# One-unit CubeSat with a smartphone as computer and camera

**Who and why**
- We are a small-spacecraft research group. We want to learn whether an ordinary smartphone can run a satellite, first under a balloon, then in low orbit.
- We build three a year for our own experiments, and open, charge and refit them between tests.

**What it must do**
- Fly our phone in its case: 119 x 59.8 x 11.5 mm, 100 g without its battery, 5 megapixels.
- Give the camera a clear view out of at least 45 x 35 degrees.
- Send a 1 W, 1200 bit/s beacon on 437.425 MHz.
- Run for 240 hours at a mean 0.4 W.
- Charge while closed; be made safe and armed by hand, without tools.

**What it must fit (CubeSat Design Specification, 1U)**
- 100 ± 0.1 mm across the rails, 113.5 ± 0.1 mm over the feet.
- Rails 8.5 mm wide; foot ends at least 6.5 mm square.
- Nothing stowed more than 6.5 mm off a side.
- At most 1.33 kg, with the centre of mass within 20 mm of the middle.
- It pushes itself off its neighbour on release.
- It is dead in the dispenser and during handling, with a separate cut-off for each.
- Anything that unfolds is held by the craft itself, unless the launch provider grants a waiver.

**Environment**
- −10 to 30 °C.
- Launch vibration of 14 g rms, up to 0.16 g²/Hz.
- Balloon flights: it hangs from one side and takes 55 N when the parachute opens.

**Cost**
- Parts, material and outside work under USD 3,500 a unit, phone included.

**Who makes it**
- Our research-centre workshop has machining, sheet metal, welding, composites, several kinds of printer and an electronics bench. Outside firms cast, mould, coat, cut and make circuit boards.

## Design

**A 119 mm phone in a 100 mm cube**

The phone decides the layout. It is longer than the cube, so it can't lie along the rails or flat against a side. With 1.2 mm walls the tube is 97.6 mm inside and 138 mm across the diagonal. A slab 11.5 mm thick loses 11.5 mm of that, which leaves 126.5 mm, so the phone fits on the diagonal with nearly 4 mm at each end. I could take its circuit board out of the case instead, but then I would have to mount and align the camera again for every unit. The phone stays in its case, without battery and battery cover, its 59.8 mm width along the rails.

From there the camera looks through one side face at 45 degrees. That face gets a tapered port, 18 mm wide near the lens and 36 mm at the far end, which clears 54 x 42 degrees.

**Ten days on one charge**

0.4 W for 240 hours is 96 Wh. Solar cells would need panels on most faces and a charge regulator, and space-grade cells would take a large share of USD 3,500. For ten days I carry the energy instead. I count on a little over 8 Wh from each 18650 cell. Eleven fall short and twelve give about 100 Wh, an estimate with almost nothing in hand.

Twelve cells weigh 552 g, half the craft. They stand parallel to the rails, seven before the screen and five behind the phone, clear of the camera's view. Their common centre lies 5 mm from the middle along the rails and about 1 mm off it each way across.

All twelve are in parallel at 3.7 V, each behind its own fuse, so one bad cell doesn't take the pack with it. Phone (4 V, 0.8 A) and beacon (5 V, 0.65 A) together take 6.5 W. With 80 % converters that is 2.2 A from the pack, so plus and return each use at least two 2 A contacts.

**Holding cells and phone through launch**

I design for three times 14 g rms, or 42 g, which leaves resonance out. A 46 g cell then pulls with 19 N. A coil and a sponge ring press it into its pocket with about 13 N, which isn't enough, so the cells are also bedded in silicone at the base end. The phone pulls with 41 N. Rubber pads squeezed from 2 to 1.6 mm grip its faces with about 55 N a side.

Welded strips would make a good pack, but we want to assemble it ourselves and lift the top end off. So the cells stand between two contact boards 77 mm apart: 4.8 mm of plus coil, 65 mm of cell, 7.2 mm of minus coil.

The boards must not carry the cells. Cells and phone weigh 0.65 kg, which makes 270 N at 42 g. On the 1.6 mm board that would bend the soldered fuses. A 3 mm plate of 6061-T6 goes 2 mm above the board, clamped by four 6 mm posts. With E·t³ as the measure (69 x 27 against about 22 x 4.1) it is some 20 times as stiff. It is hard anodised, because it lies over live copper. How far the plate bends under these 270 N plus 12 x 13 N of preload still has to be worked out.

The two holders take the cell ends and the phone's edges. Their pockets, slots and pad seats would mean a costly mould or long milling. At six holders a year I print them in nylon powder, which needs no supports.

Along the rails, from the base plate: 3 mm of spacer, the watchdog board, 10 mm for the beacon on top of it, the positive board, the 77 mm core, the negative board, and 2.2 mm of air to the cover plate.

**A tube that a brake can't close**

Milling the frame from solid starts with 2.7 kg of aluminium per cube, most of it swarf. Laser-cut and bent 5052-H32 costs far less at three a year. A brake can't fold a tube shut, so three walls and all four rails are one blank. The camera wall is a second piece, with joggled edges riveted under its two rails. The rivet heads sit 0.25 mm under the rail face, so the rails slide on hard anodising only. Windows leave an X of 6.3 mm arms in the other walls.

The end plates are 1.5 mm sheet with flanges inside the walls and pressed-in nuts, since the wall screws come from outside. The eight feet are milled from 6061-T6, hard anodised, and stand on the rail ends. Each stands 6.75 mm off its plate, and the chamfer leaves an end 7.5 mm square.

**An antenna longer than the cube**

A quarter wave at 437.425 MHz is 171 mm. A stiff rod of that length can't be stowed within 6.5 mm of a side. I use 12.7 mm measuring tape, 0.1 mm thick, with 165 mm clear of the cube after trimming. It is hinge, spring and stop in one. Stowed, it folds across the base plate and round onto the far wall. Printed blocks are rounded to a 16 mm fold radius. Bending strains it by 0.1/32 along its length, and flattening the R18 camber by 0.1/36 across it. Summed, to be on the safe side, that is about 0.6 %, and I have to prove that the tape springs back from it. The coax shield is tied to the frame close to the feed.

A burn wire would hold the tape until commanded, but it needs its own driver and is one more thing that can fail to release. I let the dispenser hold the tape and accept that this needs a waiver. The stowed height, below, overturns this.

**Dead until released**

No axis is driven. Two bought spring plungers in diagonal feet push the craft away with 2 to 7 N each over 1.5 mm. That is 13.5 mJ, or 0.16 m/s for 1.1 kg against a fixed neighbour. A sprung pin in a third foot stands 3 mm out and, pressed flush with 2.6 N, holds a micro switch open. A hand-pulled safety pin in the camera wall holds a second one open.

Each switch has its own wires, driver and transistor in the pack's plus line. Power flows only while both switches are closed and pass a small current, so a broken wire turns the craft off. The charger sits ahead of the transistors, behind a USB socket in the camera wall, and stops below 0 °C.

**Assembly and service**

Feet, plungers, deployment pin and switches go on the base plate, then the boards, the pressure plate, the base holder and the posts. A strip of tape holds the deployment pin down from the cells' going in until the safety pin is home. The negative end closes the core, the posts draw it tight, and the riveted tube slides over. Cover plate, antenna and safety pin follow. Most leads end in keyed plugs, with slack where groups meet. For service the deployment pin is taped down again. Safety pin, cover plate, antenna, tape guide and the coax's two solder tags come off, then the tube, and the cover holder lifts away. A cell or the phone has to be cut out of its silicone. A blade in a charged cell can start a fire, so stiffer sponge rings must replace the cells' silicone and press each cell harder than it pulls at 42 g; the extra load on the cover holder and the negative board behind it has to be worked out. The phone is cut free only after the cells are out.

**Check against the brief**

- Rails and length: 100 and 113.5 mm nominal, with pin and plungers pressed flush. Whether bent sheet holds ± 0.1 mm is to be gauged on every unit; its two pieces are first gauged clamped together, so that bends can be corrected before the rails are anodised and the seams riveted.
- Rail width 8.5 mm, foot ends 7.5 mm against at least 6.5 mm: met.
- Stowed height: met by the fixed parts, 6.2 mm at the antenna block. Missed by the free end of the stowed tape, which springs out until the dispenser's wall stops it. The brief waives no height, so a nylon line must hold that end down until a resistor melts it after release; it needs the driver I avoided, a release test, and a gauge over the tape's folds, which may bulge just past the feet. The balloon ring and cord come off first.
- Mass: met, 1.1 kg estimated against 1.33 kg.
- Centre of mass: met. The lighter half would have to sit 35 mm off centre to break the 20 mm limit.
- Push-off: met, 2 to 7 N from each plunger.
- Cut-offs: met, one for each state. Once the safety pin is out, only the deployment switch keeps the craft dead.
- Tape held by the craft itself: missed, and a waiver for this wouldn't cover the height. The same line cures both, without a waiver.
- Phone flown in its case: met, less the battery cover. View: met, 54 x 42 degrees against 45 x 35.
- Beacon: 1 W and 1200 bit/s by the bought radio; the antenna is to be trimmed and tested.
- 240 hours: missed in the cold. 100 Wh against 96 Wh leaves little for cold cells, which give about a tenth less at −10 °C: 90 Wh. Cells of the same size but more capacity must go in, picked by a discharge test at −10 °C; the launch provider has to accept the extra energy. Most such cells have flat tops, and the free plus coils end 0.3 mm short of one. A kind with a 1.2 mm button has to be found, because a coil long enough for a flat top would touch a reversed cell too.
- −10 to 30 °C: to be tested.
- Launch vibration: not shown. A sine sweep must find the resonances, and the loads on cells, phone and pressure plate be reckoned from 0.16 g²/Hz before the random test.
- Closed charging, arming by hand: met. The 9.5 x 11.6 mm port takes a plug grip of 8.5 x 10.6 mm, and the safety pin goes in and out by hand.
- Refitting between tests: missed for the cells and for the phone behind them, which all have to be cut out of their silicone. The stiffer rings free the cells, once the cover holder and the negative board are shown to bear them. For the phone this stays open: its base slot must be widened for rubber strips in place of the silicone, but only between the cell pockets, as just 1.35 mm of nylon parts it from the nearest ones, and the strips' hold at launch worked out.
- Balloon load: the ring passes round about 4.4 mm of 1.2 mm sheet. 55 N gives 10 MPa in shear, but the sheet also bends, so a pull test decides.
- Cost: not costed; parts, material and outside work must be priced against USD 3,500 before release. The absence of solar panels, the sheet frame, the printed holders and the measuring tape serve it.

I haven't put the stiffer rings, the phone's strips, the cells of more capacity or the nylon line into the model that follows. The rings and strips hold up every unit, the other two only the flight to orbit.

design.py (build123d, millimetres) builds the pieces and their assembly, and ends with product, the parts list, where each made piece names the folder of its shop programs. Part 1 of 3:

FILE: design.py
"""A one-unit CubeSat with a smartphone as its computer and camera, rigged to hang under a balloon.

X runs along the rails, from the base end (antenna, plungers) to the cover end. Places across the cube are (y, z) from its middle.
"""
from itertools import combinations
from math import acos, atan2, cos, degrees, dist, radians, sin, sqrt, tan

from build123d import *


# Dispenser interface (CubeSat Design Specification, 1U)
SIDE, LENGTH, RAIL, PROUD = 100, 113.5, 8.5, 6.5  # nothing stowed stands further off a side than PROUD
HALF = SIDE / 2
FOOT_AT = HALF - RAIL / 2
FOOT_HIGH = (LENGTH - SIDE) / 2

# Walls
WALL, WALL_R = 1.2, 1.2
ARM, HUB, HUB_HOLE = 6.3, 29, 15
WINDOW_END, WINDOW_R, HUB_BLEND = 41.2, 5, 3
BUMP_TIP, BUMP_R, BUMP_BLEND = 37, 12, 10
CORNER_AT, CORNER_HOLE = 37.5, 6.3
ARM_HOLE_AT, ARM_HOLE = 22, 2.5
MID_SCREW_AT = 43.4
SINK_HOLE, SINK, SINK_RIM = 3.9, 5.5, 0.4  # seat of an M3 ISO 7046 head in thin sheet; the rim of the head stands proud
HEAD_ROOM = 0.6  # for the foot of such a head, behind the sheet
SEAM_EDGE, JOGGLE_AT, JOGGLE_ANGLE = 40.2, 35.2, 15
LAP_GAP, LAP_EDGE, LAP_TRIM = 0.05, 47.4, 41
# A brake can't close a tube, so the port wall is a piece of its own, with a second riveted lap under the far rail
LAPS = {1: (41.5, 25), -1: (35, 20)}  # near and far lap: its end and the pitch of its rivets; the far one clears the deployment switch
SEAM_AT, RIVET, RIVET_HOLE, RIVET_HEAD, RIVET_SINK = 44, 2, 2.1, 3.2, 3.7
RIVET_BACK = (RIVET_SINK - RIVET_HEAD) / 2  # the heads lie under the face of the rail, so that only hard anodising meets the dispenser
SEAM_HOLES = [((k - 1.5) * pitch, side * SEAM_AT) for side, (end, pitch) in LAPS.items() for k in range(4)]
PORT_SCREWS = [-21, 26]
EARTH_AT = (-CORNER_AT, -CORNER_AT)  # on the antenna wall: this screw also ties the shield of the coax to the frame
STUD_AT = (30, 33)  # a stud on the port wall, beside the rail
PORT_WINDOW = (-13.5, 17.5, 30.3)  # its end, inner and outer edge
CAMERA_PORT = [(-30, 18), (12, 36)]  # place and width of its two ends: it clears a field of 54 x 42 degrees
PORT_CORNERS = [(way * CORNER_AT, -36.5) for way in (-1, 1)]  # corner holes, 1 mm further from the rail than the others to spare the lap
JACK_PORT, CARD_PORT = (-35.6, 1.7, 8.5), (-23.8, 17.6, 8, 17)
USB_PORT = (-35.2, 15, 9.5, 11.6)  # takes the largest grip of a USB Micro-B plug, 8.5 x 10.6

# End plates
PLATE, PLATE_R, PLATE_PLAY = 1.5, 1.5, 0.15
BEND = PLATE + PLATE_R
FLANGE_AT = HALF - WALL - PLATE_PLAY
FLANGE_HALF, FLANGE_DEEP, LOBE_R = 29.5, 8.5, 5
TAB_FROM, TAB_TO, TAB_PLAY = 31, 40, 0.3
TAB_DEEP = 5.2  # long enough to lie across the die
SLIT = TAB_FROM - FLANGE_HALF
EAR_WIDE, EAR_LONG = 7.6, 7.5
COVER_WINDOW, COVER_HOLE_AT = 38.5, 36.5
BASE_WINDOW, BASE_SINK_HOLE, STUD_PAD_R = 35, 3.6, 6
CLINCH, CLINCH_HOLE, STUD_HOLE, STUD_LONG = 6.3, 4.2, 3, 12  # seats of M3 self-clinching nuts and studs

# Feet
FOOT_R, FOOT_CHAMFER, FOOT_PLAY, FOOT_THREAD_DEEP = 1.2, 0.5, 0.2, 4.3
FOOT_SKIRT, FOOT_SEAT_R = FLANGE_AT + FOOT_PLAY - FOOT_AT, 1.8
LUG, LUG_R, LUG_NOSE_R = 4, 4, 2.8
LUG_SCREW = (FOOT_AT - CORNER_AT) * sqrt(2)
LUG_FACE = PLATE + LUG
PLAIN_CORNER, PLUNGER_CORNERS, SWITCH_CORNER = (-1, 1), [(1, 1), (-1, -1)], (1, -1)  # at the base end
PLUNGER, PLUNGER_LONG, PLUNGER_NOSE, PLUNGER_STROKE = 4, 15, 1.5, 1.5

# Deployment pin
PIN_STROKE, PIN_NOSE, PIN_BORE, PIN_COLLAR, STEM_BORE, PIN_PLAY = 3, 3, 4, 2.25, 2, 0.05
PIN_TIP, PIN_CHAMFER, COLLAR_PLAY = 1.5, 0.4, 0.15
PIN_TRAVEL = PIN_STROKE + 0.4  # it goes in past flush, so that the foot bears the dispenser's push
SPRING_BORE, SPRING_OUTER, SPRING_WIRE, SPRING_FITTED, SPRING_FREE, SPRING_COILS = 3.1, 2.8, 0.3, 7.5, 9, 8
CLIP_GROOVE, CLIP_WIDE, PIN_TAIL = 1.5, 0.45, 1.5  # seat of a DIN 6799 clip

# Subminiature micro switch with a long hinge lever; z = 0 is the line of its screws
SWITCH_LONG, SWITCH_WIDE, SWITCH_TOP, SWITCH_UNDER, SWITCH_HOLES = 12.8, 5.8, 5, 1.5, 6.5
TERMINAL_PITCH, TERMINAL_LONG = 5.08, 3.5
LEVER_PIVOT, LEVER_REACH, LEVER_LONG, LEVER_WIDE, LEVER_THICK = (-5.2, 5.7), 17, 18.5, 3.6, 0.3
LEVER_FREE, LEVER_PRESSED, LEVER_LEAST = 12, 2, 0.5
SWITCH_BACK = LEVER_REACH + LEVER_PIVOT[0]
UPSTAND, UPSTAND_LONG, UPSTAND_TOP, UPSTAND_R = 4, 11.8, 19, 1


def lever_height(angle, pin):
    """Height over the switch's screws of the flat end of a pin of that diameter on which the lever bears."""
    return LEVER_PIVOT[1] + (LEVER_REACH + pin / 2) * tan(radians(angle)) + LEVER_THICK / 2 / cos(radians(angle))


DEPLOY_SWITCH_AT = LUG_FACE + PIN_TAIL + lever_height(LEVER_FREE, PIN_TIP)
UPSTAND_SCREWS = [Pos(way * SWITCH_HOLES / 2 - SWITCH_BACK, -SWITCH_WIDE / 2, DEPLOY_SWITCH_AT) * Rot(-90, 0, 0) for way in (-1, 1)]

# Safety pin and its carrier
SAFETY_X, SAFETY_Y, SAFETY_BORE, SAFETY_PORT, SAFETY_SWITCH_X = -38.4, 9, 5.2, 6.2, -39.4
SAFETY_LONG, SAFETY_TIP, SAFETY_HEAD, SAFETY_HEAD_HIGH, SAFETY_EYE, SAFETY_CHAMFER = 11.5, 3, 8, 4.5, 1.6, 0.5
LIFT = HALF + SAFETY_HEAD_HIGH  # the middle of the cube above its lowest point
GRIP_RING, GRIP_CORD, GRIP_WIDE, GRIP_AT = 3.5, 1, 1.4, 5.8  # O-ring groove, 15% of squeeze
GUIDE_FROM, GUIDE_TO, GUIDE_R, GUIDE_FLAT = -46.7, -42, 4.4, 3.8  # its flat stays 0.7 clear of the positive board
CARRIER_EDGE, CARRIER_END, CARRIER_SCREWS = -45.5, 27.3, [(9, -40.3), (23, -40.3)]
SAFETY_SWITCH = (SAFETY_Y + SWITCH_BACK, SAFETY_LONG - HALF + lever_height(LEVER_PRESSED, SAFETY_TIP))

# Stack along the rails, from the base plate inward
BOARD, SPACER, STANDOFF, STANDOFF_STUD, CORE_LONG = 1.6, 3, 10, 12, 77
DECK_X = PLATE - HALF
WATCHDOG_X = DECK_X + SPACER
PLUS_X = WATCHDOG_X + BOARD + STANDOFF + BOARD  # inner face of the positive board
MINUS_X = PLUS_X + CORE_LONG  # inner face of the negative board
CORE_X = (PLUS_X + MINUS_X) / 2
# The posts clamp a pressure plate over the positive board. It bears the cells' preload and the launch loads of cells, phone and holder
PRESSURE_GAP, PRESSURE_PLATE, PRESSURE_PLAY, PRESSURE_LOBE, PRESSURE_POST_HOLE = 2, 3, 0.3, 6, 3.4
PRESSURE_TOP = PRESSURE_GAP + PRESSURE_PLATE
POST, POST_LONG, POST_THREAD_DEEP, POST_CHAMFER = 6, CORE_LONG - PRESSURE_TOP, 8, 0.3
POSTS = [(29, 39), (-41, 24), (41, -24), (-26.5, -26.5)]


def slant(along, out):
    """A place from the phone's own directions: toward its trackball end, and out of its screen."""
    return ((out - along) / sqrt(2), (out + along) / sqrt(2))


# Cells (IEC 18650): seven nested before the screen, five behind the phone, where the camera needs its view
CELL, CELL_LONG, CELL_PITCH, CELL_ROW = 18.4, 65, 19.4, 16.7
CELL_BLOCK, CELL_LONE = (-36.5, -16.5), -21
CELLS = [
    *[slant((k - 1.5) * CELL_PITCH, CELL_ROW) for k in range(4)],
    *[slant((k - 1) * CELL_PITCH, CELL_ROW + CELL_PITCH * sin(radians(60))) for k in range(3)],
    *[(y, z) for y in CELL_BLOCK for z in CELL_BLOCK],
    slant(CELL_LONE, -CELL_ROW),
]
BUTTON, BUTTON_HIGH = 6.6, 1.2
BASE_FLOOR = PRESSURE_TOP + 1  # a cell's shoulder stands on it
PLUS, PLUS_TIP, PLUS_HIGH, PLUS_HOLE = 7, 4, BASE_FLOOR - BUTTON_HIGH, 8  # a short coil that ends under that floor when free: only a cell's button reaches it
SLEEVE, SLEEVE_DEEP = 9.8, 2.5  # lines the pressure plate round each coil
CONTACT_FOOT, CONTACT_TIP, CONTACT_HIGH, CONTACT_HOLE = 8, 4.5, CORE_LONG - PLUS_HIGH - CELL_LONG, 11  # the coil at the negative end
LAND_RIM = 0.2  # of copper round a contact
PAD, PAD_FITTED, CELL_PAD = 3, 2, 18  # sponge on the cells and the phone

# Holders; heights count from the contact board
CORE, CORE_CHAMFER, PILLAR_CHAMFER, NUT_NOTCH = 93, 8, 2, (9, 3.2)
NUT_ROOM = 1.5  # along the rails, between the cover's nuts and the floor of their notches
NUT_NOTCH_DEEP = MINUS_X - MID_SCREW_AT + CLINCH / 2 + NUT_ROOM
HOLDER_BACK, HOLDER_RECESS, HOLDER_HIGH, HOLDER_RIM, BASE_RIM = 0.5, 2.5, 15, 2.5, 1.5
COVER_FLOOR = CONTACT_HIGH - PAD_FITTED
POCKET, POCKET_GAP = 18.8, 8
LEAD_IN, COVER_LEAD_IN, SLOT_LEAD_IN = 0.5, 0.8, 0.3
COLLAR, COLLAR_HIGH, POST_HOLE = 8.4, 3, 6.4
HOLDER_SCREW_AT = 43.4
HOLDER_SCREWS = [(-HOLDER_SCREW_AT, -26.5), (-26.5, -HOLDER_SCREW_AT), (-17, HOLDER_SCREW_AT), (22, HOLDER_SCREW_AT), (HOLDER_SCREW_AT, -17)]
BASE_TIES = [*HOLDER_SCREWS, slant(-CELL_PITCH, 9), slant(CELL_PITCH, 9), slant(-7.5, -11.5)]  # three more hold the base holder's middle down on the pressure plate
MOUNT, MOUNT_PILOT, MOUNT_HOLE, MOUNT_LAND, HOLDER_MOUNT, BEACON_MOUNT = 4.35, 2.8, 3, 5.1, 5, 4  # M2 solder standoffs
CABLE_WINDOW = [(-43.5, -5), (-11, -5), (-11, -0.5), (-29.5, 18), (-43.5, 18)]
PRESSURE_WINDOW = [(-HALF, -5), (-11, -5), (-11, -0.5), (-22.5, 11), (-HALF, 11)]
PORT_RELIEF = [(9, -43.5), (29, -43.5), (16, -30.5)]
SWITCH_NOTCH = (40, -8.6, 7)  # from the middle along the phone, and its two sides
CORE_BOSS, CORE_BOSS_DEEP = 9, 6
GOLD_HOLES = [slant(a, b) for a in (-15, 15) for b in (-21, 21)]
LEAD_SLOT = (-24.8, 3, 6, 13)  # passes the phone's lead with its plug through the positive board

# Phone (Nexus One) and the board in its battery bay
PHONE_LONG, PHONE_WIDE, PHONE_THICK, PHONE_R = 119, 59.8, 11.5, 15
PHONE_BED, PHONE_PLAY = 0.2, 0.3  # of silicone round it in the base holder, and of air in the cover holder
CAMERA_AT, TRACKBALL_AT = -47, 50
BAY_AT, BAY_LONG, BAY_WIDE, BAY_DEEP = 19, 52, 45, 4.5
ADAPTER_AT, ADAPTER_LONG, ADAPTER_WIDE = 23, 40, 42
PAD_LONG, PAD_WIDE = 86, 8
USB_WIDE, USB_THICK, USB_DEEP, USB_AT, USB_PLUG_OUT = 6.9, 1.9, 5, -1, 6.5  # USB Micro-B
SLOT_FLOOR = (CORE_LONG - PHONE_WIDE) / 2 - PAD_FITTED
# Rubber pads in both slots grip the phone's faces with about 55 N a side; its rounded back takes one more than its front
FACE_PAD, FACE_PAD_FITTED, FACE_PAD_WIDE, FACE_PAD_HIGH, FACE_PAD_BULGE, FACE_PAD_AT = 2, 1.6, 8, 5, 0.5, 40
FACE_PADS = [(-FACE_PAD_AT, 1), (FACE_PAD_AT, 1), (-FACE_PAD_AT, -1), (0, -1), (FACE_PAD_AT, -1)]  # along the phone, and before or behind it

# Watchdog board and beacon
WATCHDOG_HALF, WATCHDOG_TOP, WATCHDOG_BOTTOM, WATCHDOG_NOTCH = 44.5, 43.5, -28.5, 33
WATCHDOG_EAR, WATCHDOG_BAY = (2, -31), (31, -26.3)  # lower beside a post, higher beside the safety switch
WATCHDOG_TONGUE = (-25, -36.5)  # carries the inlet
BEACON_AT, BEACON_LONG, BEACON_WIDE, BEACON_PITCH = (2.5, 4.2), 79, 44.5, (66, 37)
BEACON_SCREWS = [(BEACON_AT[0] + a * BEACON_PITCH[0] / 2, BEACON_AT[1] + b * BEACON_PITCH[1] / 2) for a in (-1, 1) for b in (-1, 1)]
BEACON_X = WATCHDOG_X + BOARD + BEACON_MOUNT
BEACON_JACK, BEACON_HEADER = (-37.5, -15), (0.5, 20)  # their mouths
JACK, JACK_LONG, JACK_BORE, JACK_DEEP, COAX_PLUG_OUT = 3.8, 6, 2.4, 3, 9  # MMCX
HEADER, HEADER_PLUG, HEADER_DEEP = (8, 4.2, 3.4), (5.5, 4, 2.4), 3  # Molex PicoBlade

# JST PH sockets: place and turn on their board; unturned, a side socket opens toward -y
PH_PITCH, PH_MOUTH, PH_BACK, PH_HIGH, PH_AXIS, PH_TOP, PH_TOP_AXIS = 2, 4.4, 1.6, 5.5, 2.9, 6.6, 1.75
PLUG_LONG, PLUG_THICK, PLUG_OUT, PLUG_GRIP = 6.8, 4, 2.4, 0.04
INLET, PHONE_OUTLET, BEACON_OUTLET = (-17.5, -27, 90), (-7, 35, -90), (20, 35, -90)
PACK_LINK, PACK_OUTLET = (-36, 4), (-1.5, -36)
ADAPTER_INLET, SERIAL_OUTLET = (10, -13, 180), (8, 10, 90)
SWITCH_INLET, SWITCH_SOCKET, SWITCH_MOUTH, SWITCH_PITCH = (35, 8), (6.75, 4.2, 3.4), 2.6, 1.25  # Molex PicoBlade, four ways, for the two micro switches; it opens toward +y
CHARGE_INLET, CHARGE_SOCKET, CHARGE_MOUTH = (-USB_PORT[1], 2.7 - CORE / 2), (7.5, 5, 2.6), 3.4  # USB Micro-B, at the edge of the positive board
PHONE_LEADS = [(-17, -14), (-17, -10)]  # where the phone's power pair is soldered
KEY_LEAD = (-15, 17)  # and the wire to its power key

# Antenna: a trimmed quarter wave at 437 MHz stands clear of the cube; heights count from the wall, lengths from the base plate
TAPE_CLEAR, TAPE_WIDE, TAPE, TAPE_R, TAPE_ROOT, TAPE_CROWN, TAPE_TIP_R = 165, 12.7, 0.1, 18, 17, 3.5, 3
TAPE_ANGLE = degrees(TAPE_WIDE / TAPE_R)
TAPE_EDGE = TAPE_CROWN - TAPE_R * (1 - cos(radians(TAPE_ANGLE / 2)))
FEED_AT, FEED_HOLE, FEED_WELL, FEED_INSERT, TERMINAL = 12, 2.7, 5.4, 3.5, 0.5  # the screw stands past the base plate's flange, where its insert has depth
FEED_SEAT = TAPE_CROWN - TAPE_R + sqrt(TAPE_R**2 - (FEED_INSERT / 2) ** 2)  # the hollow of the tape lies on the rim of the insert
BLOCK_END, BLOCK_WIDE, BLOCK_HIGH, BLOCK_R, FORK_END, FORK_WIDE = 25, 25, PROUD - 0.3, 3, 2, 13.6
BLOCK_CHANNEL = 0.4  # the middle of its face lies lower than the cheeks
# The slot is as high as the tape's camber, with play, so that the tape can flatten over its whole root; only its crown is clamped
FORK_FLOOR, SLOT_ROOF, FEED_BOSS, FEED_BOSS_TOP = TAPE_EDGE - 0.5, TAPE_CROWN + 0.7, 6.5, TAPE_CROWN - 0.4
FOLD_R, FOLD_CENTRE = 16, (9.2, -12)
LIP, LIP_REACH, LIP_SCREW_AT, LIP_SCREW_APART, LIP_PAD = 4, 12.7, 41.3, 18.6, 10
LIMITER, LIMITER_BORE, LIMITER_FLANGE, LIMITER_FLANGE_HIGH = 5.5, 3.7, 7, 0.5  # a brass sleeve takes each screw's preload through the lip
ROOT_FOLD = -LIP - LIMITER_FLANGE_HIGH - 0.5
TIP_FOLD = ROOT_FOLD - SIDE - 2 * TAPE_EDGE
KEY_FROM, KEY_WIDE, KEY_DEEP, FEED_KEY, FEED_KEY_HOLE = HALF - WINDOW_END + 0.6, 16, 1.1, 8, 9
GUIDE_END, GUIDE_HIGH = 12, 6
COAX, COAX_HIGH = 2, TAPE_CROWN + TAPE
TAG_LONG = 7.5
# Under the block a tongue of the wall brings the frame up to the feed; a tag on it takes the shield of the coax
TONGUE_END, TONGUE_WIDE, FEED_TAG_AT, FEED_TAG_TURN, TAG_POCKET, TAG_POCKET_DEEP = 24.5, 20, (21.5, -6.5), 40, 5.6, 3.2

# Split ring, wound through a corner hole of the top face and the window beside it
RING_R, RING_WIRE, RING_LOW, RING_TURN, RING_LEAN = 18.4, 2.3, (27.8, -38.4, 46.4), 7, 10
RING_SEAM = 0.4
RING_RELIEF = (7, 2.5, 6)
CORD = 2

M25_HOLE, M2_HOLE, BOARD_HOLE = 2.9, 2.4, 3.2
BOTTOM = (Align.CENTER, Align.CENTER, Align.MIN)
TOP = (Align.CENTER, Align.CENTER, Align.MAX)

# Each wall seen from outside: x along the rails, y onward round the tube
WALLS = {
    name: Plane(origin=Vector(out) * HALF, x_dir=(1, 0, 0), z_dir=out)
    for name, out in (("antenna", (0, -1, 0)), ("top", (0, 0, 1)), ("guide", (0, 1, 0)), ("port", (0, 0, -1)))
}
SHELL_WALLS = [name for name in WALLS if name != "port"]
BASE_SCREWS = {
    "antenna": [(-CORNER_AT, CORNER_AT)],
    "top": [(-MID_SCREW_AT, 0)],
    "guide": [(-CORNER_AT, -CORNER_AT), (-CORNER_AT, CORNER_AT)],
    "port": [(-CORNER_AT, b) for b in PORT_SCREWS],
}
COVER_SCREWS = {name: [(MID_SCREW_AT, 0)] for name in WALLS}
CORE_SCREWS = {"antenna": [(CORNER_AT, CORNER_AT)], "guide": [(CORNER_AT, -CORNER_AT)]}
FRAME_SCREWS = [(name, at) for screws in (BASE_SCREWS, COVER_SCREWS, CORE_SCREWS) for name in screws for at in screws[name]]
CORNERS = [(1, 1), (-1, 1), (-1, -1), (1, -1)]
LUG_CORNERS = [*PLUNGER_CORNERS, SWITCH_CORNER]
LIP_SCREWS = [(a * LIP_SCREW_AT, b * LIP_SCREW_APART / 2) for a in (-1, 1) for b in (-1, 1)]
BASE_SINKS = [*CARRIER_SCREWS, *[(a * CORNER_AT, b * CORNER_AT) for a, b in LUG_CORNERS]]


# ---------------------------------------------------------------- frame
def cross_windows(end, side, bumps=()):
    """Four windows round an X with a hub; a bump in an end window carries a screw."""
    with BuildSketch() as windows:
        Rectangle(2 * end, 2 * side)
        for turn in (45, -45):
            Rectangle(2 * SIDE, ARM, rotation=turn, mode=Mode.SUBTRACT)
        fillet([v for v in windows.vertices() if dist(tuple(v), (0, 0, 0)) > HUB], WINDOW_R)
        Circle(HUB / 2, mode=Mode.SUBTRACT)
        fillet([v for v in windows.vertices() if dist(tuple(v), (0, 0, 0)) < HUB / 2 + 0.1 and min(abs(v.X), abs(v.Y)) > 1], HUB_BLEND)
        for way in bumps:
            with Locations((way * (BUMP_TIP + BUMP_R), 0)):
                Circle(BUMP_R, mode=Mode.SUBTRACT)
            fillet([v for v in windows.vertices() if abs(v.X - way * end) < 0.01 and abs(v.Y) < BUMP_R], BUMP_BLEND)
        Circle(HUB_HOLE / 2)
    return windows.sketch


def port_openings():
    """The camera's port takes the place of the hub and of the far window, and the sockets' ports that of the base end's window"""
    (end, inner, outer), arm = PORT_WINDOW, ARM / sqrt(2)
    (near, narrow), (far, wide) = CAMERA_PORT
    with BuildSketch() as camera:
        Polygon((CORE_X - narrow / 2, near), (CORE_X + narrow / 2, near), (CORE_X + wide / 2, far), (CORE_X - wide / 2, far), align=None)
        fillet(camera.vertices(), HUB_BLEND)
    with BuildSketch() as rim:
        add(camera.sketch)
        offset(amount=ARM)
    with BuildSketch() as end_window:
        add(cross_windows(WINDOW_END, SEAM_EDGE, (1,)).faces().sort_by(Axis.X)[-1])
        add(rim.sketch, mode=Mode.SUBTRACT)
        fillet(end_window.vertices().sort_by(Axis.X)[:2], 2)
    with BuildSketch() as window:
        Polygon((end, inner), (inner - arm, inner), (outer - arm, outer), (end, outer), align=None)
        fillet(window.vertices(), HUB_BLEND)
    with BuildSketch() as ports:
        add([camera.sketch, end_window.sketch, window.sketch])
        with Locations((SAFETY_X, -SAFETY_Y)):
            Circle(SAFETY_PORT / 2)
        with Locations(JACK_PORT[:2]):
            Circle(JACK_PORT[2] / 2)
        with Locations(USB_PORT[:2]):
            RectangleRounded(*USB_PORT[2:], 1)
        with Locations(CARD_PORT[:2]):
            RectangleRounded(*CARD_PORT[2:], 2.5)
    return ports.sketch


def wall_openings(name):
    """Windows and plain holes of one wall."""
    if name == "port":
        return port_openings()
    with BuildSketch() as openings:
        add(cross_windows(WINDOW_END, HALF - RAIL, (-1, 1) if name == "top" else (1,)))
        with Locations(*[at for a, b in CORNERS if (name, at := (a * CORNER_AT, b * CORNER_AT)) not in [*FRAME_SCREWS, ("antenna", EARTH_AT)]]):
            Circle(CORNER_HOLE / 2)
        if name == "antenna":
            with Locations((-HALF, 0)):
                RectangleRounded(2 * TONGUE_END, TONGUE_WIDE, BLOCK_R, mode=Mode.SUBTRACT)
            fillet([v for v in openings.vertices() if abs(v.X + WINDOW_END) < 0.01 and abs(v.Y) < TONGUE_WIDE], 1.5)
            with Locations((FEED_AT - HALF, 0)):
                Circle(FEED_KEY_HOLE / 2)
            with Locations((FEED_TAG_AT[0] - HALF, FEED_TAG_AT[1])):
                Circle(M2_HOLE / 2)
            with Locations((-ARM_HOLE_AT, ARM_HOLE_AT), (-ARM_HOLE_AT, -ARM_HOLE_AT)):
                Circle(ARM_HOLE / 2)
            with Locations(EARTH_AT):
                Circle(SINK_HOLE / 2)
    return openings.sketch


def wall_notches():
    """Both ends of a wall step down for the end plates' tabs and for the feet."""
    with BuildSketch() as notches:
        for a, b in CORNERS:
            with Locations((a * HALF, b * (TAB_FROM + TAB_TO) / 2)):
                Rectangle(2 * TAB_DEEP, TAB_TO - TAB_FROM + 2 * TAB_PLAY)
            with Locations((a * HALF, b * (HALF + TAB_TO) / 2)):
                Rectangle(2 * PLATE, HALF - TAB_TO)
    return notches.sketch


def lap_trim():
    """The laps of the port wall stop short of tabs and feet."""
    with BuildSketch() as trim:
        for a, b in CORNERS:
            with Locations((a * HALF, b * (TAB_TO + RAIL / 2))):
                Rectangle(2 * TAB_DEEP, RAIL)
            with Locations((a * HALF, b * (LAP_TRIM + RAIL / 2))):
                Rectangle(2 * (HALF - LAPS[b][0]), RAIL)
    return trim.sketch


def bent_wall(middle_line, names):
    """Sheet along a middle line across the cube, with the windows and screw seats of the walls named."""
    with BuildPart() as sheet:
        with BuildSketch(Plane.YZ):
            with BuildLine():
                FilletPolyline(*middle_line, radius=WALL_R + WALL / 2)
            trace(line_width=WALL)
        extrude(amount=HALF, both=True)
        for name in names:
            extrude(WALLS[name] * wall_openings(name), amount=3 * WALL, dir=-WALLS[name].z_dir, mode=Mode.SUBTRACT)
        for wall in WALLS.values():
            extrude(wall * wall_notches(), amount=3 * WALL, dir=-wall.z_dir, mode=Mode.SUBTRACT)
        with Locations(*[WALLS[name].location * Pos(*at) for name, at in FRAME_SCREWS if name in names]):
            CounterSinkHole(SINK_HOLE / 2, SINK / 2, 2 * WALL, 90)
        with Locations(*[WALLS["port"].location * Pos(*at) for at in SEAM_HOLES]):
            Hole(RIVET_HOLE / 2, 3 * WALL)
    return sheet.part


def make_wall_shell():
    """Three walls and all four rails."""
    side = HALF - WALL / 2
    with BuildPart() as shell:
        add(bent_wall([(-SEAM_EDGE, -side), (-side, -side), (-side, side), (side, side), (side, -side), (SEAM_EDGE, -side)], SHELL_WALLS))
        with Locations(*[WALLS["port"].location * Pos(*at) for at in SEAM_HOLES]):
            CounterSinkHole(RIVET_HOLE / 2, RIVET_SINK / 2, WALL, 90)
    return shell.part


def make_port_wall():
    """The fourth wall closes the tube: a joggled lap is riveted under each of its rails"""
    side, drop = HALF - WALL / 2, WALL + LAP_GAP
    lap = [(JOGGLE_AT, -side), (JOGGLE_AT + drop / tan(radians(JOGGLE_ANGLE)), drop - side), (LAP_EDGE, drop - side)]
    with BuildPart() as wall:
        add(bent_wall([*lap[::-1], *[(-y, z) for y, z in lap]], ["port"]))
        extrude(WALLS["port"] * lap_trim(), amount=3 * WALL, dir=(0, 0, 1), mode=Mode.SUBTRACT)
        with Locations(WALLS["port"].location * Pos(*STUD_AT)):
            Hole(RIVET_HOLE / 2, WALL)
        with Locations(*[WALLS["port"].location * Pos(*at) for at in PORT_CORNERS]):
            Hole(CORNER_HOLE / 2, 3 * WALL)
    return wall.part


# Nuts in the flanges of an end plate, by the turn of their side: (along the flange, from the plate's outer face)
MID_NUT = [(0, HALF - MID_SCREW_AT)]
EAR_NUTS = [(way * CORNER_AT, HALF - CORNER_AT) for way in (-1, 1)]
COVER_NUTS = {turn: MID_NUT for turn in (0, 90, 180, 270)}
BASE_NUTS = {0: EAR_NUTS, 90: MID_NUT, 180: EAR_NUTS, 270: [(-b, HALF - CORNER_AT) for b in PORT_SCREWS]}


def flange_plane(turn, at=FLANGE_AT):
    return Plane(Rot(0, 0, turn) * Plane.YZ.offset(at).location)


def flange_half(nuts):
    """A flange with nuts in its corners runs on in place of the two tabs"""
    return TAB_TO if nuts == EAR_NUTS else FLANGE_HALF


def tab_middles(nuts):
    return [] if nuts == EAR_NUTS else [way * (TAB_FROM + TAB_TO) / 2 for way in (-1, 1)]


def flange_outline(nuts):
    """The flat of a flange, with a lobe for each nut; the deep ones stand on a neck."""
    with BuildSketch() as flange:
        with Locations((0, BEND)):
            Rectangle(2 * flange_half(nuts), FLANGE_DEEP - BEND, align=(Align.CENTER, Align.MIN))
        for along, deep in nuts:
            with Locations((along, deep)):
                Circle(LOBE_R)
                if nuts != MID_NUT:
                    RectangleRounded(EAR_WIDE, EAR_LONG, 2, align=(Align.CENTER, Align.MAX))
        with Locations((0, BEND)):
            Rectangle(SIDE, SIDE, align=(Align.CENTER, Align.MAX), mode=Mode.SUBTRACT)
    return flange.sketch


def deck_outline(nuts, open_corners=()):
    """The flat of an end plate up to its bends, with their relief slits. A corner carries its foot, or is open for a foot with a lug."""
    with BuildSketch() as deck:
        Rectangle(2 * (FLANGE_AT - BEND), 2 * (FLANGE_AT - BEND))
        for a, b in CORNERS:
            if (a, b) in open_corners:
                with Locations((a * HALF, b * HALF)):
                    Rectangle(2 * (RAIL + FOOT_PLAY), 2 * (RAIL + FOOT_PLAY), mode=Mode.SUBTRACT)
            else:
                with Locations((a * FOOT_AT, b * FOOT_AT)):
                    with Locations((-a * SLIT / 2, -b * SLIT / 2)):
                        RectangleRounded(2 * (FLANGE_AT - FOOT_AT) + SLIT, 2 * (FLANGE_AT - FOOT_AT) + SLIT, 2)
        for turn in nuts:
            with Locations(Rot(0, 0, turn)):
                for along in tab_middles(nuts[turn]):
                    with Locations((HALF - BEND, along)):
                        Rectangle(BEND, TAB_TO - TAB_FROM, align=(Align.MAX, Align.CENTER))
                for beside in {flange_half(nuts[turn]), TAB_TO}:
                    root = FLANGE_AT - BEND if beside == flange_half(nuts[turn]) else HALF - BEND
                    with Locations((HALF, beside + SLIT / 2), (HALF, -beside - SLIT / 2)):
                        SlotOverall(2 * (HALF - root + SLIT), SLIT, mode=Mode.SUBTRACT)
    return deck.sketch


def bend_section(at):
    """A quarter turn of sheet whose outer face ends at that distance from the middle."""
    with BuildSketch(Plane.XZ) as section:
        with Locations((at - BEND, BEND)):
            Circle(BEND)
            Circle(PLATE_R, mode=Mode.SUBTRACT)
            Rectangle(BEND, BEND, align=(Align.MIN, Align.MAX), mode=Mode.INTERSECT)
    return section.sketch


def end_plate(deck, nuts):
    """A deck with a flange inside each wall and two tabs flush with it; z = 0 is its outer face."""
    with BuildPart() as plate:
        extrude(deck, amount=PLATE, dir=(0, 0, 1))
        for turn in nuts:
            extrude(Rot(0, 0, turn) * bend_section(FLANGE_AT), amount=flange_half(nuts[turn]), both=True)
            extrude(flange_plane(turn) * flange_outline(nuts[turn]), amount=PLATE, dir=-flange_plane(turn).z_dir)
            for along in tab_middles(nuts[turn]):
                extrude(Rot(0, 0, turn) * Pos(0, along) * bend_section(HALF), amount=(TAB_TO - TAB_FROM) / 2, both=True)
                with Locations(flange_plane(turn, HALF).location * Pos(along, BEND)):
                    Box(TAB_TO - TAB_FROM, TAB_DEEP - BEND, PLATE, align=(Align.CENTER, Align.MIN, Align.MAX))
            with Locations(*[flange_plane(turn).location * Pos(*at) for at in nuts[turn]]):
                Hole(CLINCH_HOLE / 2, PLATE)
    return plate.part


def cover_deck():
    with BuildSketch() as deck:
        add(deck_outline(COVER_NUTS))
        add(cross_windows(COVER_WINDOW, COVER_WINDOW), mode=Mode.SUBTRACT)
        with GridLocations(2 * COVER_HOLE_AT, 2 * COVER_HOLE_AT, 2, 2):
            Circle(CORNER_HOLE / 2, mode=Mode.SUBTRACT)
        with GridLocations(2 * FOOT_AT, 2 * FOOT_AT, 2, 2):
            Circle(M25_HOLE / 2, mode=Mode.SUBTRACT)
    return deck.sketch


def base_deck():
    with BuildSketch() as deck:
        add(deck_outline(BASE_NUTS, LUG_CORNERS))
        add(cross_windows(BASE_WINDOW, BASE_WINDOW), mode=Mode.SUBTRACT)
        with Locations(POSTS[3]):  # a pad on the arm that carries a post
            Circle(STUD_PAD_R)
        with Locations((PLAIN_CORNER[0] * FOOT_AT, PLAIN_CORNER[1] * FOOT_AT)):
            Circle(M25_HOLE / 2, mode=Mode.SUBTRACT)
    return deck.sketch


def make_cover_plate():
    with BuildPart() as plate:
        add(end_plate(cover_deck(), COVER_NUTS))
    return plate.part


def make_base_plate():
    with BuildPart() as plate:
        add(end_plate(base_deck(), BASE_NUTS))
        with Locations(*[Pos(*at) * Rot(180, 0, 0) for at in BASE_SINKS]):
            CounterSinkHole(BASE_SINK_HOLE / 2, SINK / 2, PLATE, 90)
        with Locations(*LIP_SCREWS):
            Hole(CLINCH_HOLE / 2, PLATE)
        with Locations(*POSTS):
            Hole(STUD_HOLE / 2, PLATE)
    return plate.part


def make_foot():
    """Sits on a corner of an end plate; its skirt, toward +x and +y, covers the plate's edge and stands on the rail."""
    with BuildPart() as foot:
        with BuildSketch(Plane.XY.offset(-PLATE)):
            RectangleRounded(RAIL, RAIL, FOOT_R)
        extrude(amount=PLATE + FOOT_HIGH)
        chamfer(foot.edges().group_by(Axis.Z)[-1], FOOT_CHAMFER)
        with BuildSketch():
            with Locations((FOOT_SKIRT, FOOT_SKIRT)):
                RectangleRounded(2 * RAIL, 2 * RAIL, FOOT_SEAT_R, align=Align.MAX)
        extrude(amount=-PLATE, mode=Mode.SUBTRACT)
        Cylinder(2.5 / 2, FOOT_THREAD_DEEP, align=BOTTOM, mode=Mode.SUBTRACT)  # M2.5
    return foot.part


def block_outline():
    with BuildSketch() as block:
        RectangleRounded(RAIL, RAIL, FOOT_R, rotation=45)
    return block.sketch


def upstand_outline():
    with BuildSketch() as upstand:
        with Locations((-SWITCH_BACK, -(SWITCH_WIDE + UPSTAND) / 2)):
            RectangleRounded(UPSTAND_LONG, UPSTAND, UPSTAND_R)
    return upstand.sketch


def lug_outline(upstand):
    """A taut line round circles (x, y, radius); the lug lies along -x, on the plate's diagonal."""
    far, near, side = -SWITCH_BACK - UPSTAND_LONG / 2, -SWITCH_BACK + UPSTAND_LONG / 2, UPSTAND_R - SWITCH_WIDE / 2 - UPSTAND
    circles = [(0, 0, LUG_NOSE_R), *([(far + LUG_R, 0, LUG_R), (far + UPSTAND_R, side, UPSTAND_R), (near - UPSTAND_R, side, UPSTAND_R)] if upstand else [(-LUG_SCREW, 0, LUG_R)])]
    tangents = []
    for a, b in zip(circles, circles[1:] + circles[:1]):
        normal = atan2(b[1] - a[1], b[0] - a[0]) - acos((a[2] - b[2]) / dist(a[:2], b[:2]))
        tangents.append([(x + r * cos(normal), y + r * sin(normal)) for x, y, r in (a, b)])
    with BuildSketch() as lug:
        with BuildLine():
            for line, after in zip(tangents, tangents[1:] + tangents[:1]):
                straight = Line(*line)
                TangentArc(line[1], after[0], tangent=straight % 1)
        make_face()
    return lug.sketch


def lugged_foot(upstand=False):
    """Fills an open corner of the base plate and is screwed from outside through its lug; z points into the cube."""
    with BuildPart() as foot:
        extrude(Pos(0, 0, -FOOT_HIGH) * block_outline(), amount=FOOT_HIGH + PLATE)
        chamfer(foot.edges().group_by(Axis.Z)[0], FOOT_CHAMFER)
        extrude(Pos(0, 0, PLATE) * lug_outline(upstand), amount=LUG, dir=(0, 0, 1))
        with Locations(Pos(-LUG_SCREW, 0, PLATE) * Rot(180, 0, 0)):
            CounterSinkHole(3 / 2, (3 + HEAD_ROOM) / 2, LUG, 90)  # M3
    return foot.part


def make_plunger_foot():
    with BuildPart() as foot:
        add(lugged_foot())
        Hole(PLUNGER / 2)  # M4
    return foot.part


def make_switch_foot():
    with BuildPart() as foot:
        add(lugged_foot(upstand=True))
        extrude(Pos(0, 0, LUG_FACE) * upstand_outline(), amount=UPSTAND_TOP - LUG_FACE)
        with Locations(*UPSTAND_SCREWS):
            Hole(2 / 2, UPSTAND)  # M2
        Hole(STEM_BORE / 2)
        with Locations((0, 0, -FOOT_HIGH)):
            Cylinder(SPRING_BORE / 2, PIN_COLLAR + SPRING_FITTED, align=BOTTOM, mode=Mode.SUBTRACT)
            Cylinder(PIN_BORE / 2, PIN_COLLAR + PIN_TRAVEL, align=BOTTOM, mode=Mode.SUBTRACT)
    return foot.part


def make_deployment_pin():
    """z = 0 is flush with the end of the foot, and +z points into the cube."""
    stem, groove = (STEM_BORE - PIN_PLAY) / 2, FOOT_HIGH + LUG_FACE
    with BuildPart() as pin:
        with BuildSketch(Plane.XZ) as half:
            Polygon((0, -PIN_STROKE), (PIN_NOSE / 2, -PIN_STROKE), (PIN_NOSE / 2, 0), ((PIN_BORE - COLLAR_PLAY) / 2, 0), ((PIN_BORE - COLLAR_PLAY) / 2, PIN_COLLAR),
                    (stem, PIN_COLLAR), (stem, groove), (CLIP_GROOVE / 2, groove), (CLIP_GROOVE / 2, groove + CLIP_WIDE), (stem, groove + CLIP_WIDE),
                    (stem, groove + PIN_TAIL), (0, groove + PIN_TAIL), align=None)
            chamfer([v for v in half.vertices() if v.X > 0.1 and v.Y < -1], PIN_CHAMFER)
            chamfer([v for v in half.vertices() if v.X > 0.1 and v.Y > groove + 1], stem - PIN_TIP / 2)
        revolve(axis=Axis.Z)
    return pin.part


def make_deployment_spring():
    """The room that the coil takes as fitted"""
    with BuildPart() as spring:
        Cylinder(SPRING_OUTER / 2, SPRING_FITTED, align=BOTTOM)
        Hole(SPRING_OUTER / 2 - SPRING_WIRE)
    return spring.part


def make_safety_pin():
    """z = 0 is the shoulder that meets the wall; the eye in its head takes the ring of the tag."""
    shank = (SAFETY_BORE - 2 * PIN_PLAY) / 2
    with BuildPart() as pin:
        with BuildSketch(Plane.XZ) as half:
            Polygon((0, -SAFETY_HEAD_HIGH), (SAFETY_HEAD / 2, -SAFETY_HEAD_HIGH), (SAFETY_HEAD / 2, 0), (shank, 0), (shank, SAFETY_LONG), (0, SAFETY_LONG), align=None)
            chamfer([v for v in half.vertices() if v.X > 0.1 and v.Y < -1], SAFETY_CHAMFER)
            chamfer([v for v in half.vertices() if v.X > 0.1 and v.Y > 1], shank - SAFETY_TIP / 2)
            with Locations((GRIP_RING / 2, GRIP_AT)):
                Rectangle(shank, GRIP_WIDE, align=(Align.MIN, Align.CENTER), mode=Mode.SUBTRACT)
        revolve(axis=Axis.Z)
        with Locations(Pos(0, 0, -SAFETY_HEAD_HIGH / 2) * Rot(90, 0, 0)):
            Hole(SAFETY_EYE / 2)
    return pin.part


def make_switch_carrier():
    """Stands on the base plate, guides the safety pin and seats its switch."""
    axis, (y, z) = SAFETY_X - DECK_X, SAFETY_SWITCH
    seat = SAFETY_SWITCH_X - SWITCH_WIDE / 2 - DECK_X
    with BuildPart() as carrier:
        with BuildSketch():
            with Locations((SAFETY_Y - GUIDE_R, CARRIER_EDGE)):
                RectangleRounded(CARRIER_END - SAFETY_Y + GUIDE_R, z + 3 - CARRIER_EDGE, 1.5, align=Align.MIN)
        extrude(amount=seat)
        with BuildSketch(Plane.XZ.offset(-GUIDE_TO)):
            with Locations((SAFETY_Y, axis)):
                Circle(GUIDE_R)
                Rectangle(2 * GUIDE_R, axis - PLATE_R - 0.5, align=(Align.CENTER, Align.MAX))
                with Locations((0, GUIDE_FLAT)):
                    Rectangle(2 * GUIDE_R, GUIDE_R, align=(Align.CENTER, Align.MIN), mode=Mode.SUBTRACT)
        extrude(amount=GUIDE_TO - GUIDE_FROM)
        with Locations(Pos(SAFETY_Y, GUIDE_FROM, axis) * Rot(90, 0, 0)):
            CounterSinkHole(SAFETY_BORE / 2, SAFETY_BORE / 2 + 0.4, SIDE / 4, 90)
        with Locations(*CARRIER_SCREWS):
            Cylinder(4 / 2, 5.2, align=BOTTOM, mode=Mode.SUBTRACT)  # M3 inserts
        with Locations(*[(y + way * SWITCH_HOLES / 2, z, seat) for way in (-1, 1)]):
            Hole(3 / 2, seat)  # M2 inserts
    return carrier.part


# ---------------------------------------------------------------- core
def handed(points, hand):
    """Places on a piece whose z points to the cover (hand 1) or to the base (hand -1)."""
    return [(hand * y, z) for y, z in points]


def core_outline():
    with BuildSketch() as outline:
        Rectangle(CORE, CORE)
        chamfer(outline.vertices(), CORE_CHAMFER)
    return outline.sketch


def nut_notches():
    with BuildSketch() as notches:
        with PolarLocations(CORE / 2, 4):
            RectangleRounded(2 * NUT_NOTCH[1], NUT_NOTCH[0], 1)
    return notches.sketch


def switch_notch():
    start, low, high = SWITCH_NOTCH
    with BuildSketch() as notch:
        with Locations(Rot(0, 0, -45) * Pos(start, low)):
            RectangleRounded(HALF, high - low, 1.5, align=Align.MIN)
    return notch.sketch


def cell_pockets(hand):
    """The pockets open into each other and toward the walls, which leaves stout pillars."""
    cells = handed(CELLS, hand)
    with BuildSketch() as pockets:
        with Locations(*cells):
            Circle(POCKET / 2)
        for a, b in combinations(cells, 2):
            if dist(a, b) < POCKET + 2:
                with Locations(Pos((a[0] + b[0]) / 2, (a[1] + b[1]) / 2) * Rot(0, 0, degrees(atan2(b[1] - a[1], b[0] - a[0])))):
                    Rectangle(dist(a, b), POCKET_GAP)
        for at in cells:
            for turn in (0, 90, 180, 270):
                if at[0] * cos(radians(turn)) + at[1] * sin(radians(turn)) > CORE / 2 - POCKET / 2 - 5:
                    with Locations(Pos(*at) * Rot(0, 0, turn)):
                        Rectangle(POCKET, POCKET_GAP, align=(Align.MIN, Align.CENTER))
    return pockets.sketch


def holder_outline(hand):
    """One corner stays nearly square: it is the outer pillar of the corner cell's pocket."""
    with BuildSketch() as outline:
        Rectangle(CORE, CORE)
        pillar = outline.vertices().sort_by(Axis((0, 0, 0), (hand, 1, 0)))[0]
        chamfer([v for v in outline.vertices() if v != pillar], CORE_CHAMFER)
        chamfer(outline.vertices().sort_by(Axis((0, 0, 0), (hand, 1, 0)))[0], PILLAR_CHAMFER)
    return outline.sketch


def phone_slot(play):
    """Follows the phone's edge and corners, with a bed for the pad and a lead-in; it lies along x."""
    half = PHONE_THICK / 2 + play
    with BuildPart() as slot:
        with BuildSketch(Plane.XZ):
            with Locations((0, CORE_LONG / 2)):
                RectangleRounded(PHONE_LONG + 2 * play, PHONE_WIDE + 2 * play, PHONE_R + play)
            with Locations((0, SLOT_FLOOR)):
                Rectangle(PAD_LONG + 2, PAD, align=(Align.CENTER, Align.MIN))
        extrude(amount=half, both=True)
        with BuildSketch(Plane.YZ):
            with Locations((0, HOLDER_HIGH)):
                Trapezoid(2 * (half + SLOT_LEAD_IN), 2 * SLOT_LEAD_IN, 45, rotation=180, align=(Align.CENTER, Align.MIN))
        extrude(amount=PHONE_LONG / 2 - 3, both=True)
    return slot.part


def face_pad_seats(hand):
    """The middle of each seat's floor, with z toward the phone; on a holder whose own z points to the cover (hand 1) or to the base (hand -1)."""
    back, middle = PHONE_THICK / 2 + FACE_PAD_FITTED, HOLDER_HIGH - FACE_PAD_HIGH / 2
    return [Rot(0, 0, -45 * hand) * Pos(-hand * along, side * back, middle) * Rot(90 * side, 0, 0) for along, side in FACE_PADS]


def standoff_bays(hand, wide):
    """Open toward the walls."""
    with BuildSketch() as bays:
        for y, z in handed(HOLDER_SCREWS, hand):
            with Locations(Pos(y, z) * Rot(0, 0, 90 * round(degrees(atan2(z, y)) / 90)) * Pos(wide / 2, 0)):
                SlotCenterToCenter(wide, wide)
    return bays.sketch


def holder(hand, floor, contact_hole, lead_in, screws, phone_play):
    """Takes one end of every cell and one edge of the phone; z = 0 is the contact board."""
    posts, slot = handed(POSTS, hand), phone_slot(phone_play)
    with BuildPart() as body:
        extrude(Pos(0, 0, HOLDER_BACK) * holder_outline(hand), amount=HOLDER_HIGH - HOLDER_BACK, dir=(0, 0, 1))
        with BuildSketch(Plane.XY.offset(HOLDER_HIGH)):  # the post among the cells has no collar, which would catch them
            with Locations(*posts[:3]):
                Circle(COLLAR / 2)
        extrude(amount=COLLAR_HIGH)
        extrude(Pos(0, 0, floor) * cell_pockets(hand), amount=HOLDER_HIGH, dir=(0, 0, 1), mode=Mode.SUBTRACT)
        with Locations(*[(*at, HOLDER_HIGH) for at in handed(CELLS, hand)]):
            Cone(POCKET / 2 - lead_in, POCKET / 2 + lead_in, 2 * lead_in, align=TOP, mode=Mode.SUBTRACT)
        add(Rot(0, 0, -45 * hand) * slot, mode=Mode.SUBTRACT)
        with Locations(*face_pad_seats(hand)):
            Box(FACE_PAD_WIDE + 2 * FACE_PAD_BULGE, FACE_PAD_HIGH, FACE_PAD, align=BOTTOM, mode=Mode.SUBTRACT)
        with BuildSketch() as windows:
            for corners in (CABLE_WINDOW, PORT_RELIEF):
                Polygon(*handed(corners, hand)[::hand], align=None)
            fillet(windows.vertices(), 2)
            with Locations((-hand * CORE / 2, 0)):
                Rectangle(CORE / 8, 6)
            with Locations(*handed(CELLS, hand)):
                Circle(contact_hole / 2)
            with Locations(*handed(screws, hand)):
                Circle(M2_HOLE / 2)
        extrude(amount=HOLDER_HIGH, mode=Mode.SUBTRACT)
        with Locations(*[(*at, HOLDER_HIGH + COLLAR_HIGH) for at in posts[:3]], (*posts[3], HOLDER_HIGH)):
            CounterSinkHole(POST_HOLE / 2, POST_HOLE / 2 + LEAD_IN, HOLDER_HIGH + COLLAR_HIGH, 90)
    return body.part


def make_base_holder():
    """Lies on the pressure plate. A cell stands on its shoulder here, with its button through the floor; one put in the wrong way round stays clear of the contact."""
    with BuildPart() as body:
        add(holder(1, BASE_FLOOR, PLUS_HOLE, LEAD_IN, BASE_TIES, PHONE_BED))
        with BuildSketch():  # room for the plate
            add(holder_outline(1))
            offset(amount=-BASE_RIM)
            add([nut_notches(), standoff_bays(1, PRESSURE_LOBE + 2 * PRESSURE_PLAY)])
        extrude(amount=PRESSURE_TOP, mode=Mode.SUBTRACT)
        with BuildSketch(Plane.XY.offset(PRESSURE_TOP)):
            with Locations(*CELLS):
                Circle(SLEEVE / 2)
                Circle(PLUS_HOLE / 2, mode=Mode.SUBTRACT)
        extrude(amount=-SLEEVE_DEEP)
        extrude(switch_notch(), amount=SLOT_FLOOR - 1, mode=Mode.SUBTRACT)
    return body.part

def pressure_outline():
    """Lies inside the base holder's rim, with a lobe in each of its bays."""
    with BuildSketch() as outline:
        add(holder_outline(1))
        offset(amount=-BASE_RIM - PRESSURE_PLAY)
        with Locations(*HOLDER_SCREWS):
            Circle(PRESSURE_LOBE / 2)
        add(switch_notch(), mode=Mode.SUBTRACT)
        fillet(outline.vertices().sort_by(Axis((0, 0, 0), (1, -1, 0)))[-2:], 1)
        Polygon(*PRESSURE_WINDOW, align=None, mode=Mode.SUBTRACT)
        fillet([v for v in outline.vertices() if any(dist((v.X, v.Y), corner) < 0.01 for corner in PRESSURE_WINDOW)], 2)
        with Locations(*CELLS):
            Circle(SLEEVE / 2 + PRESSURE_PLAY, mode=Mode.SUBTRACT)
    return outline.sketch


def make_pressure_plate():
    with BuildPart() as plate:
        extrude(pressure_outline(), amount=PRESSURE_PLATE, dir=(0, 0, 1))
        with Locations(*POSTS):
            Hole(PRESSURE_POST_HOLE / 2)
        with Locations(*BASE_TIES):
            Hole(M2_HOLE / 2)
    return plate.part


def make_cover_holder():
    with BuildPart() as body:
        add(holder(-1, COVER_FLOOR, CONTACT_HOLE, COVER_LEAD_IN, HOLDER_SCREWS, PHONE_PLAY))
        with BuildSketch():  # room for the parts on the board
            add(holder_outline(-1))
            offset(amount=-HOLDER_RIM)
        extrude(amount=HOLDER_RECESS, mode=Mode.SUBTRACT)
        extrude(nut_notches(), amount=NUT_NOTCH_DEEP, mode=Mode.SUBTRACT)
        extrude(standoff_bays(-1, MOUNT + 0.5), amount=HOLDER_MOUNT, mode=Mode.SUBTRACT)
        for way in (-1, 1):  # bosses for the two screws through the walls; each wall bears on a flush M3 insert
            with Locations(Pos(way * FLANGE_AT, CORNER_AT, MINUS_X - CORNER_AT) * Rot(0, way * 90, 0)):
                Box(CORE_BOSS, CORE_BOSS, CORE_BOSS_DEEP, align=TOP)
                Cylinder(4 / 2, 5.5, align=TOP, mode=Mode.SUBTRACT)
        with Locations((CORNER_AT, CORE / 2, HOLDER_HIGH)):
            Box(*RING_RELIEF, align=(Align.CENTER, Align.MAX, Align.MAX), mode=Mode.SUBTRACT)
    return body.part


def make_post():
    with BuildPart() as post:
        Cylinder(POST / 2, POST_LONG, align=BOTTOM)
        chamfer(post.edges().filter_by(GeomType.CIRCLE), POST_CHAMFER)
        with Locations((0, 0, 0), (0, 0, POST_LONG)):
            Hole(3 / 2, POST_THREAD_DEEP)  # M3
    return post.part


def make_phone_pad():
    with BuildPart() as pad:
        with BuildSketch():
            RectangleRounded(PAD_LONG, PAD_WIDE, 2)
        extrude(amount=PAD)
    return pad.part


def make_face_pad():
    with BuildPart() as pad:
        with BuildSketch():
            RectangleRounded(FACE_PAD_WIDE, FACE_PAD_HIGH, 0.5)
        extrude(amount=FACE_PAD)
    return pad.part


def make_cell_pad():
    """Lies round the coil and takes up the cell's end play; with the coil it presses the cell into its base pocket by about 13 N"""
    with BuildPart() as pad:
        Cylinder(CELL_PAD / 2, PAD, align=BOTTOM)
        Hole(CONTACT_HOLE / 2)
    return pad.part


def contact_board_outline(hand):
    with BuildSketch() as outline:
        add(core_outline())
        add(nut_notches(), mode=Mode.SUBTRACT)
        if hand > 0:
            add(switch_notch(), mode=Mode.SUBTRACT)
            with Locations(LEAD_SLOT[:2]):
                RectangleRounded(*LEAD_SLOT[2:], 1, mode=Mode.SUBTRACT)
    return outline.sketch


def watchdog_outline():
    (ear_end, ear), (bay_end, bay), (root, tongue) = WATCHDOG_EAR, WATCHDOG_BAY, WATCHDOG_TONGUE
    with BuildSketch() as outline:
        Polygon((-WATCHDOG_HALF, ear), (root + tongue - ear, ear), (root, tongue), (ear_end + tongue - bay, tongue), (ear_end, bay), (bay_end, bay),
                (bay_end + 3, WATCHDOG_BOTTOM), (WATCHDOG_HALF, WATCHDOG_BOTTOM), (WATCHDOG_HALF, WATCHDOG_NOTCH),
                (WATCHDOG_NOTCH, WATCHDOG_NOTCH), (WATCHDOG_NOTCH, WATCHDOG_TOP), (-WATCHDOG_HALF + 3, WATCHDOG_TOP), (-WATCHDOG_HALF, WATCHDOG_TOP - 3), align=None)
        fillet(outline.vertices(), 1.5)
    return outline.sketch


def adapter_outline():
    with BuildSketch() as outline:
        RectangleRounded(ADAPTER_LONG, ADAPTER_WIDE, 2)
    return outline.sketch


def bare_board(outline, *holes):
    with BuildPart() as board:
        extrude(outline, amount=BOARD, dir=(0, 0, 1))
        for places, size in holes:
            with Locations(*places):
                Hole(size / 2)
    return board.part


def make_positive_board():
    return bare_board(contact_board_outline(1), (POSTS, BOARD_HOLE), (BASE_TIES, MOUNT_HOLE))


def make_negative_board():
    return bare_board(contact_board_outline(-1), (handed(POSTS, -1), BOARD_HOLE), (handed(HOLDER_SCREWS, -1), MOUNT_HOLE), (handed(GOLD_HOLES, -1), BOARD_HOLE))


def make_watchdog_board():
    return bare_board(watchdog_outline(), (POSTS, BOARD_HOLE), (BEACON_SCREWS, MOUNT_HOLE))


def make_adapter_board():
    return bare_board(adapter_outline())


# ---------------------------------------------------------------- antenna
def saddle(end, high, fork_end):
    """Straddles the end band of a wall: a body outside and a lip on the base plate. The floor of its fork is rounded to the fold of the stowed tape."""
    with BuildPart() as body:
        with BuildSketch():
            with Locations((-LIP, 0)):
                RectangleRounded(end + LIP, BLOCK_WIDE, BLOCK_R, align=(Align.MIN, Align.CENTER))
        extrude(amount=high)
        fillet(body.edges().group_by(Axis.Z)[-1], 2)
        with BuildSketch():
            with Locations((-LIP, 0)):
                RectangleRounded(end + LIP, BLOCK_WIDE, BLOCK_R, align=(Align.MIN, Align.CENTER))
            Rectangle(2 * LIP, BLOCK_WIDE, align=(Align.MAX, Align.CENTER), mode=Mode.INTERSECT)
        extrude(amount=-LIP_REACH)
        with BuildSketch(Plane.YZ):  # a flat seat round both screws
            with Locations((0, LIP_SCREW_AT - HALF)):
                SlotCenterToCenter(LIP_SCREW_APART, LIP_PAD)
        extrude(amount=-LIP)
        with Locations(*[Pos(-LIP, way * LIP_SCREW_APART / 2, LIP_SCREW_AT - HALF) * Rot(0, -90, 0) for way in (-1, 1)]):
            Hole(LIMITER / 2, LIP)
        with BuildSketch(Plane.XZ):
            with Locations((-LIP, FORK_FLOOR)):
                Rectangle(LIP + fork_end, FORK_FLOOR - FOLD_CENTRE[1], align=(Align.MIN, Align.MAX))
            with Locations(FOLD_CENTRE):
                Circle(FOLD_R, mode=Mode.SUBTRACT)
            with Locations((-LIP, FORK_FLOOR)):
                Rectangle(LIP + fork_end, high, align=Align.MIN)
        extrude(amount=FORK_WIDE / 2, both=True, mode=Mode.SUBTRACT)
    return body.part


def tape_section():
    spread = 2 * TAPE_R * tan(radians(TAPE_ANGLE / 2))
    with BuildSketch(Plane.YZ) as section:
        with Locations((0, TAPE_CROWN - TAPE_R)):
            Circle(TAPE_R + TAPE)
            Circle(TAPE_R, mode=Mode.SUBTRACT)
            Polygon((0, 0), (spread, 2 * TAPE_R), (-spread, 2 * TAPE_R), align=None, mode=Mode.INTERSECT)
    return section.sketch


def make_antenna_block():
    with BuildPart() as block:
        add(saddle(BLOCK_END, BLOCK_HIGH, FORK_END))
        with Locations((FEED_AT, 0)):  # a key in the wall's tongue
            Cylinder(FEED_KEY / 2, KEY_DEEP, align=TOP)
        with Locations((0, 0, BLOCK_HIGH)):
            Box(BLOCK_END, FORK_WIDE, BLOCK_CHANNEL, align=(Align.MIN, Align.CENTER, Align.MAX), mode=Mode.SUBTRACT)
        with Locations((0, 0, FORK_FLOOR)):
            Box(TAPE_ROOT + 0.3, FORK_WIDE, SLOT_ROOF - FORK_FLOOR, align=(Align.MIN, Align.CENTER, Align.MIN), mode=Mode.SUBTRACT)
        with Locations((FEED_AT, 0, COAX_HIGH)):
            Box(BLOCK_END, FEED_WELL, COAX + 0.6, align=(Align.MIN, Align.CENTER, Align.CENTER), mode=Mode.SUBTRACT)  # way of lug and coax
        with Locations((FEED_AT, 0, FEED_BOSS_TOP)):
            Cylinder(FEED_BOSS / 2, FEED_BOSS_TOP - FORK_FLOOR, align=TOP)
            Cylinder(FEED_WELL / 2, BLOCK_HIGH, align=BOTTOM, mode=Mode.SUBTRACT)
            Hole(FEED_INSERT / 2, BLOCK_HIGH)  # M2.5 insert
        with Locations(Pos(*FEED_TAG_AT) * Rot(0, 0, FEED_TAG_TURN)):  # room for the feed tag and its nut
            Cylinder(TAG_POCKET / 2, TAG_POCKET_DEEP, align=BOTTOM, mode=Mode.SUBTRACT)
            Box(2 * TAG_LONG, TAG_POCKET - 1, 2 * TERMINAL, align=(Align.MIN, Align.CENTER, Align.MIN), mode=Mode.SUBTRACT)
    return block.part


def make_tape_guide():
    """Opposite the antenna block; the stowed tape bends down through its fork."""
    with BuildPart() as guide:
        add(saddle(GUIDE_END, GUIDE_HIGH, GUIDE_END))
        with Locations((KEY_FROM, 0)):  # a key in the window
            Box(GUIDE_END - KEY_FROM - 0.5, KEY_WIDE, KEY_DEEP, align=(Align.MIN, Align.CENTER, Align.MAX))
    return guide.part


def make_antenna_tape():
    """A length of bought measuring tape, which comes cambered, heat-set and painted. It is punched, and scraped bare at the feed."""
    with BuildPart() as tape:
        extrude(Pos(TAPE_ROOT, 0, 0) * tape_section(), amount=TAPE_ROOT - TIP_FOLD, dir=(-1, 0, 0))
        with Locations((FEED_AT, 0, BLOCK_HIGH)):
            Hole(FEED_HOLE / 2, BLOCK_HIGH)
    return tape.part


def make_antenna_tip():
    """The same unbroken tape beyond its second fold, trimmed on the cube with an analyser."""
    with BuildPart() as tip:
        extrude(Pos(TIP_FOLD, 0, 0) * tape_section(), amount=TAPE_CLEAR + TIP_FOLD, dir=(-1, 0, 0))
        with BuildSketch() as plan:
            Rectangle(TAPE_CLEAR, 2 * (TAPE_R + TAPE) * sin(radians(TAPE_ANGLE / 2)) + 0.02, align=(Align.MAX, Align.CENTER))
            fillet(plan.vertices().group_by(Axis.X)[0], TAPE_TIP_R)
        extrude(amount=BLOCK_HIGH, mode=Mode.INTERSECT)
    return tip.part
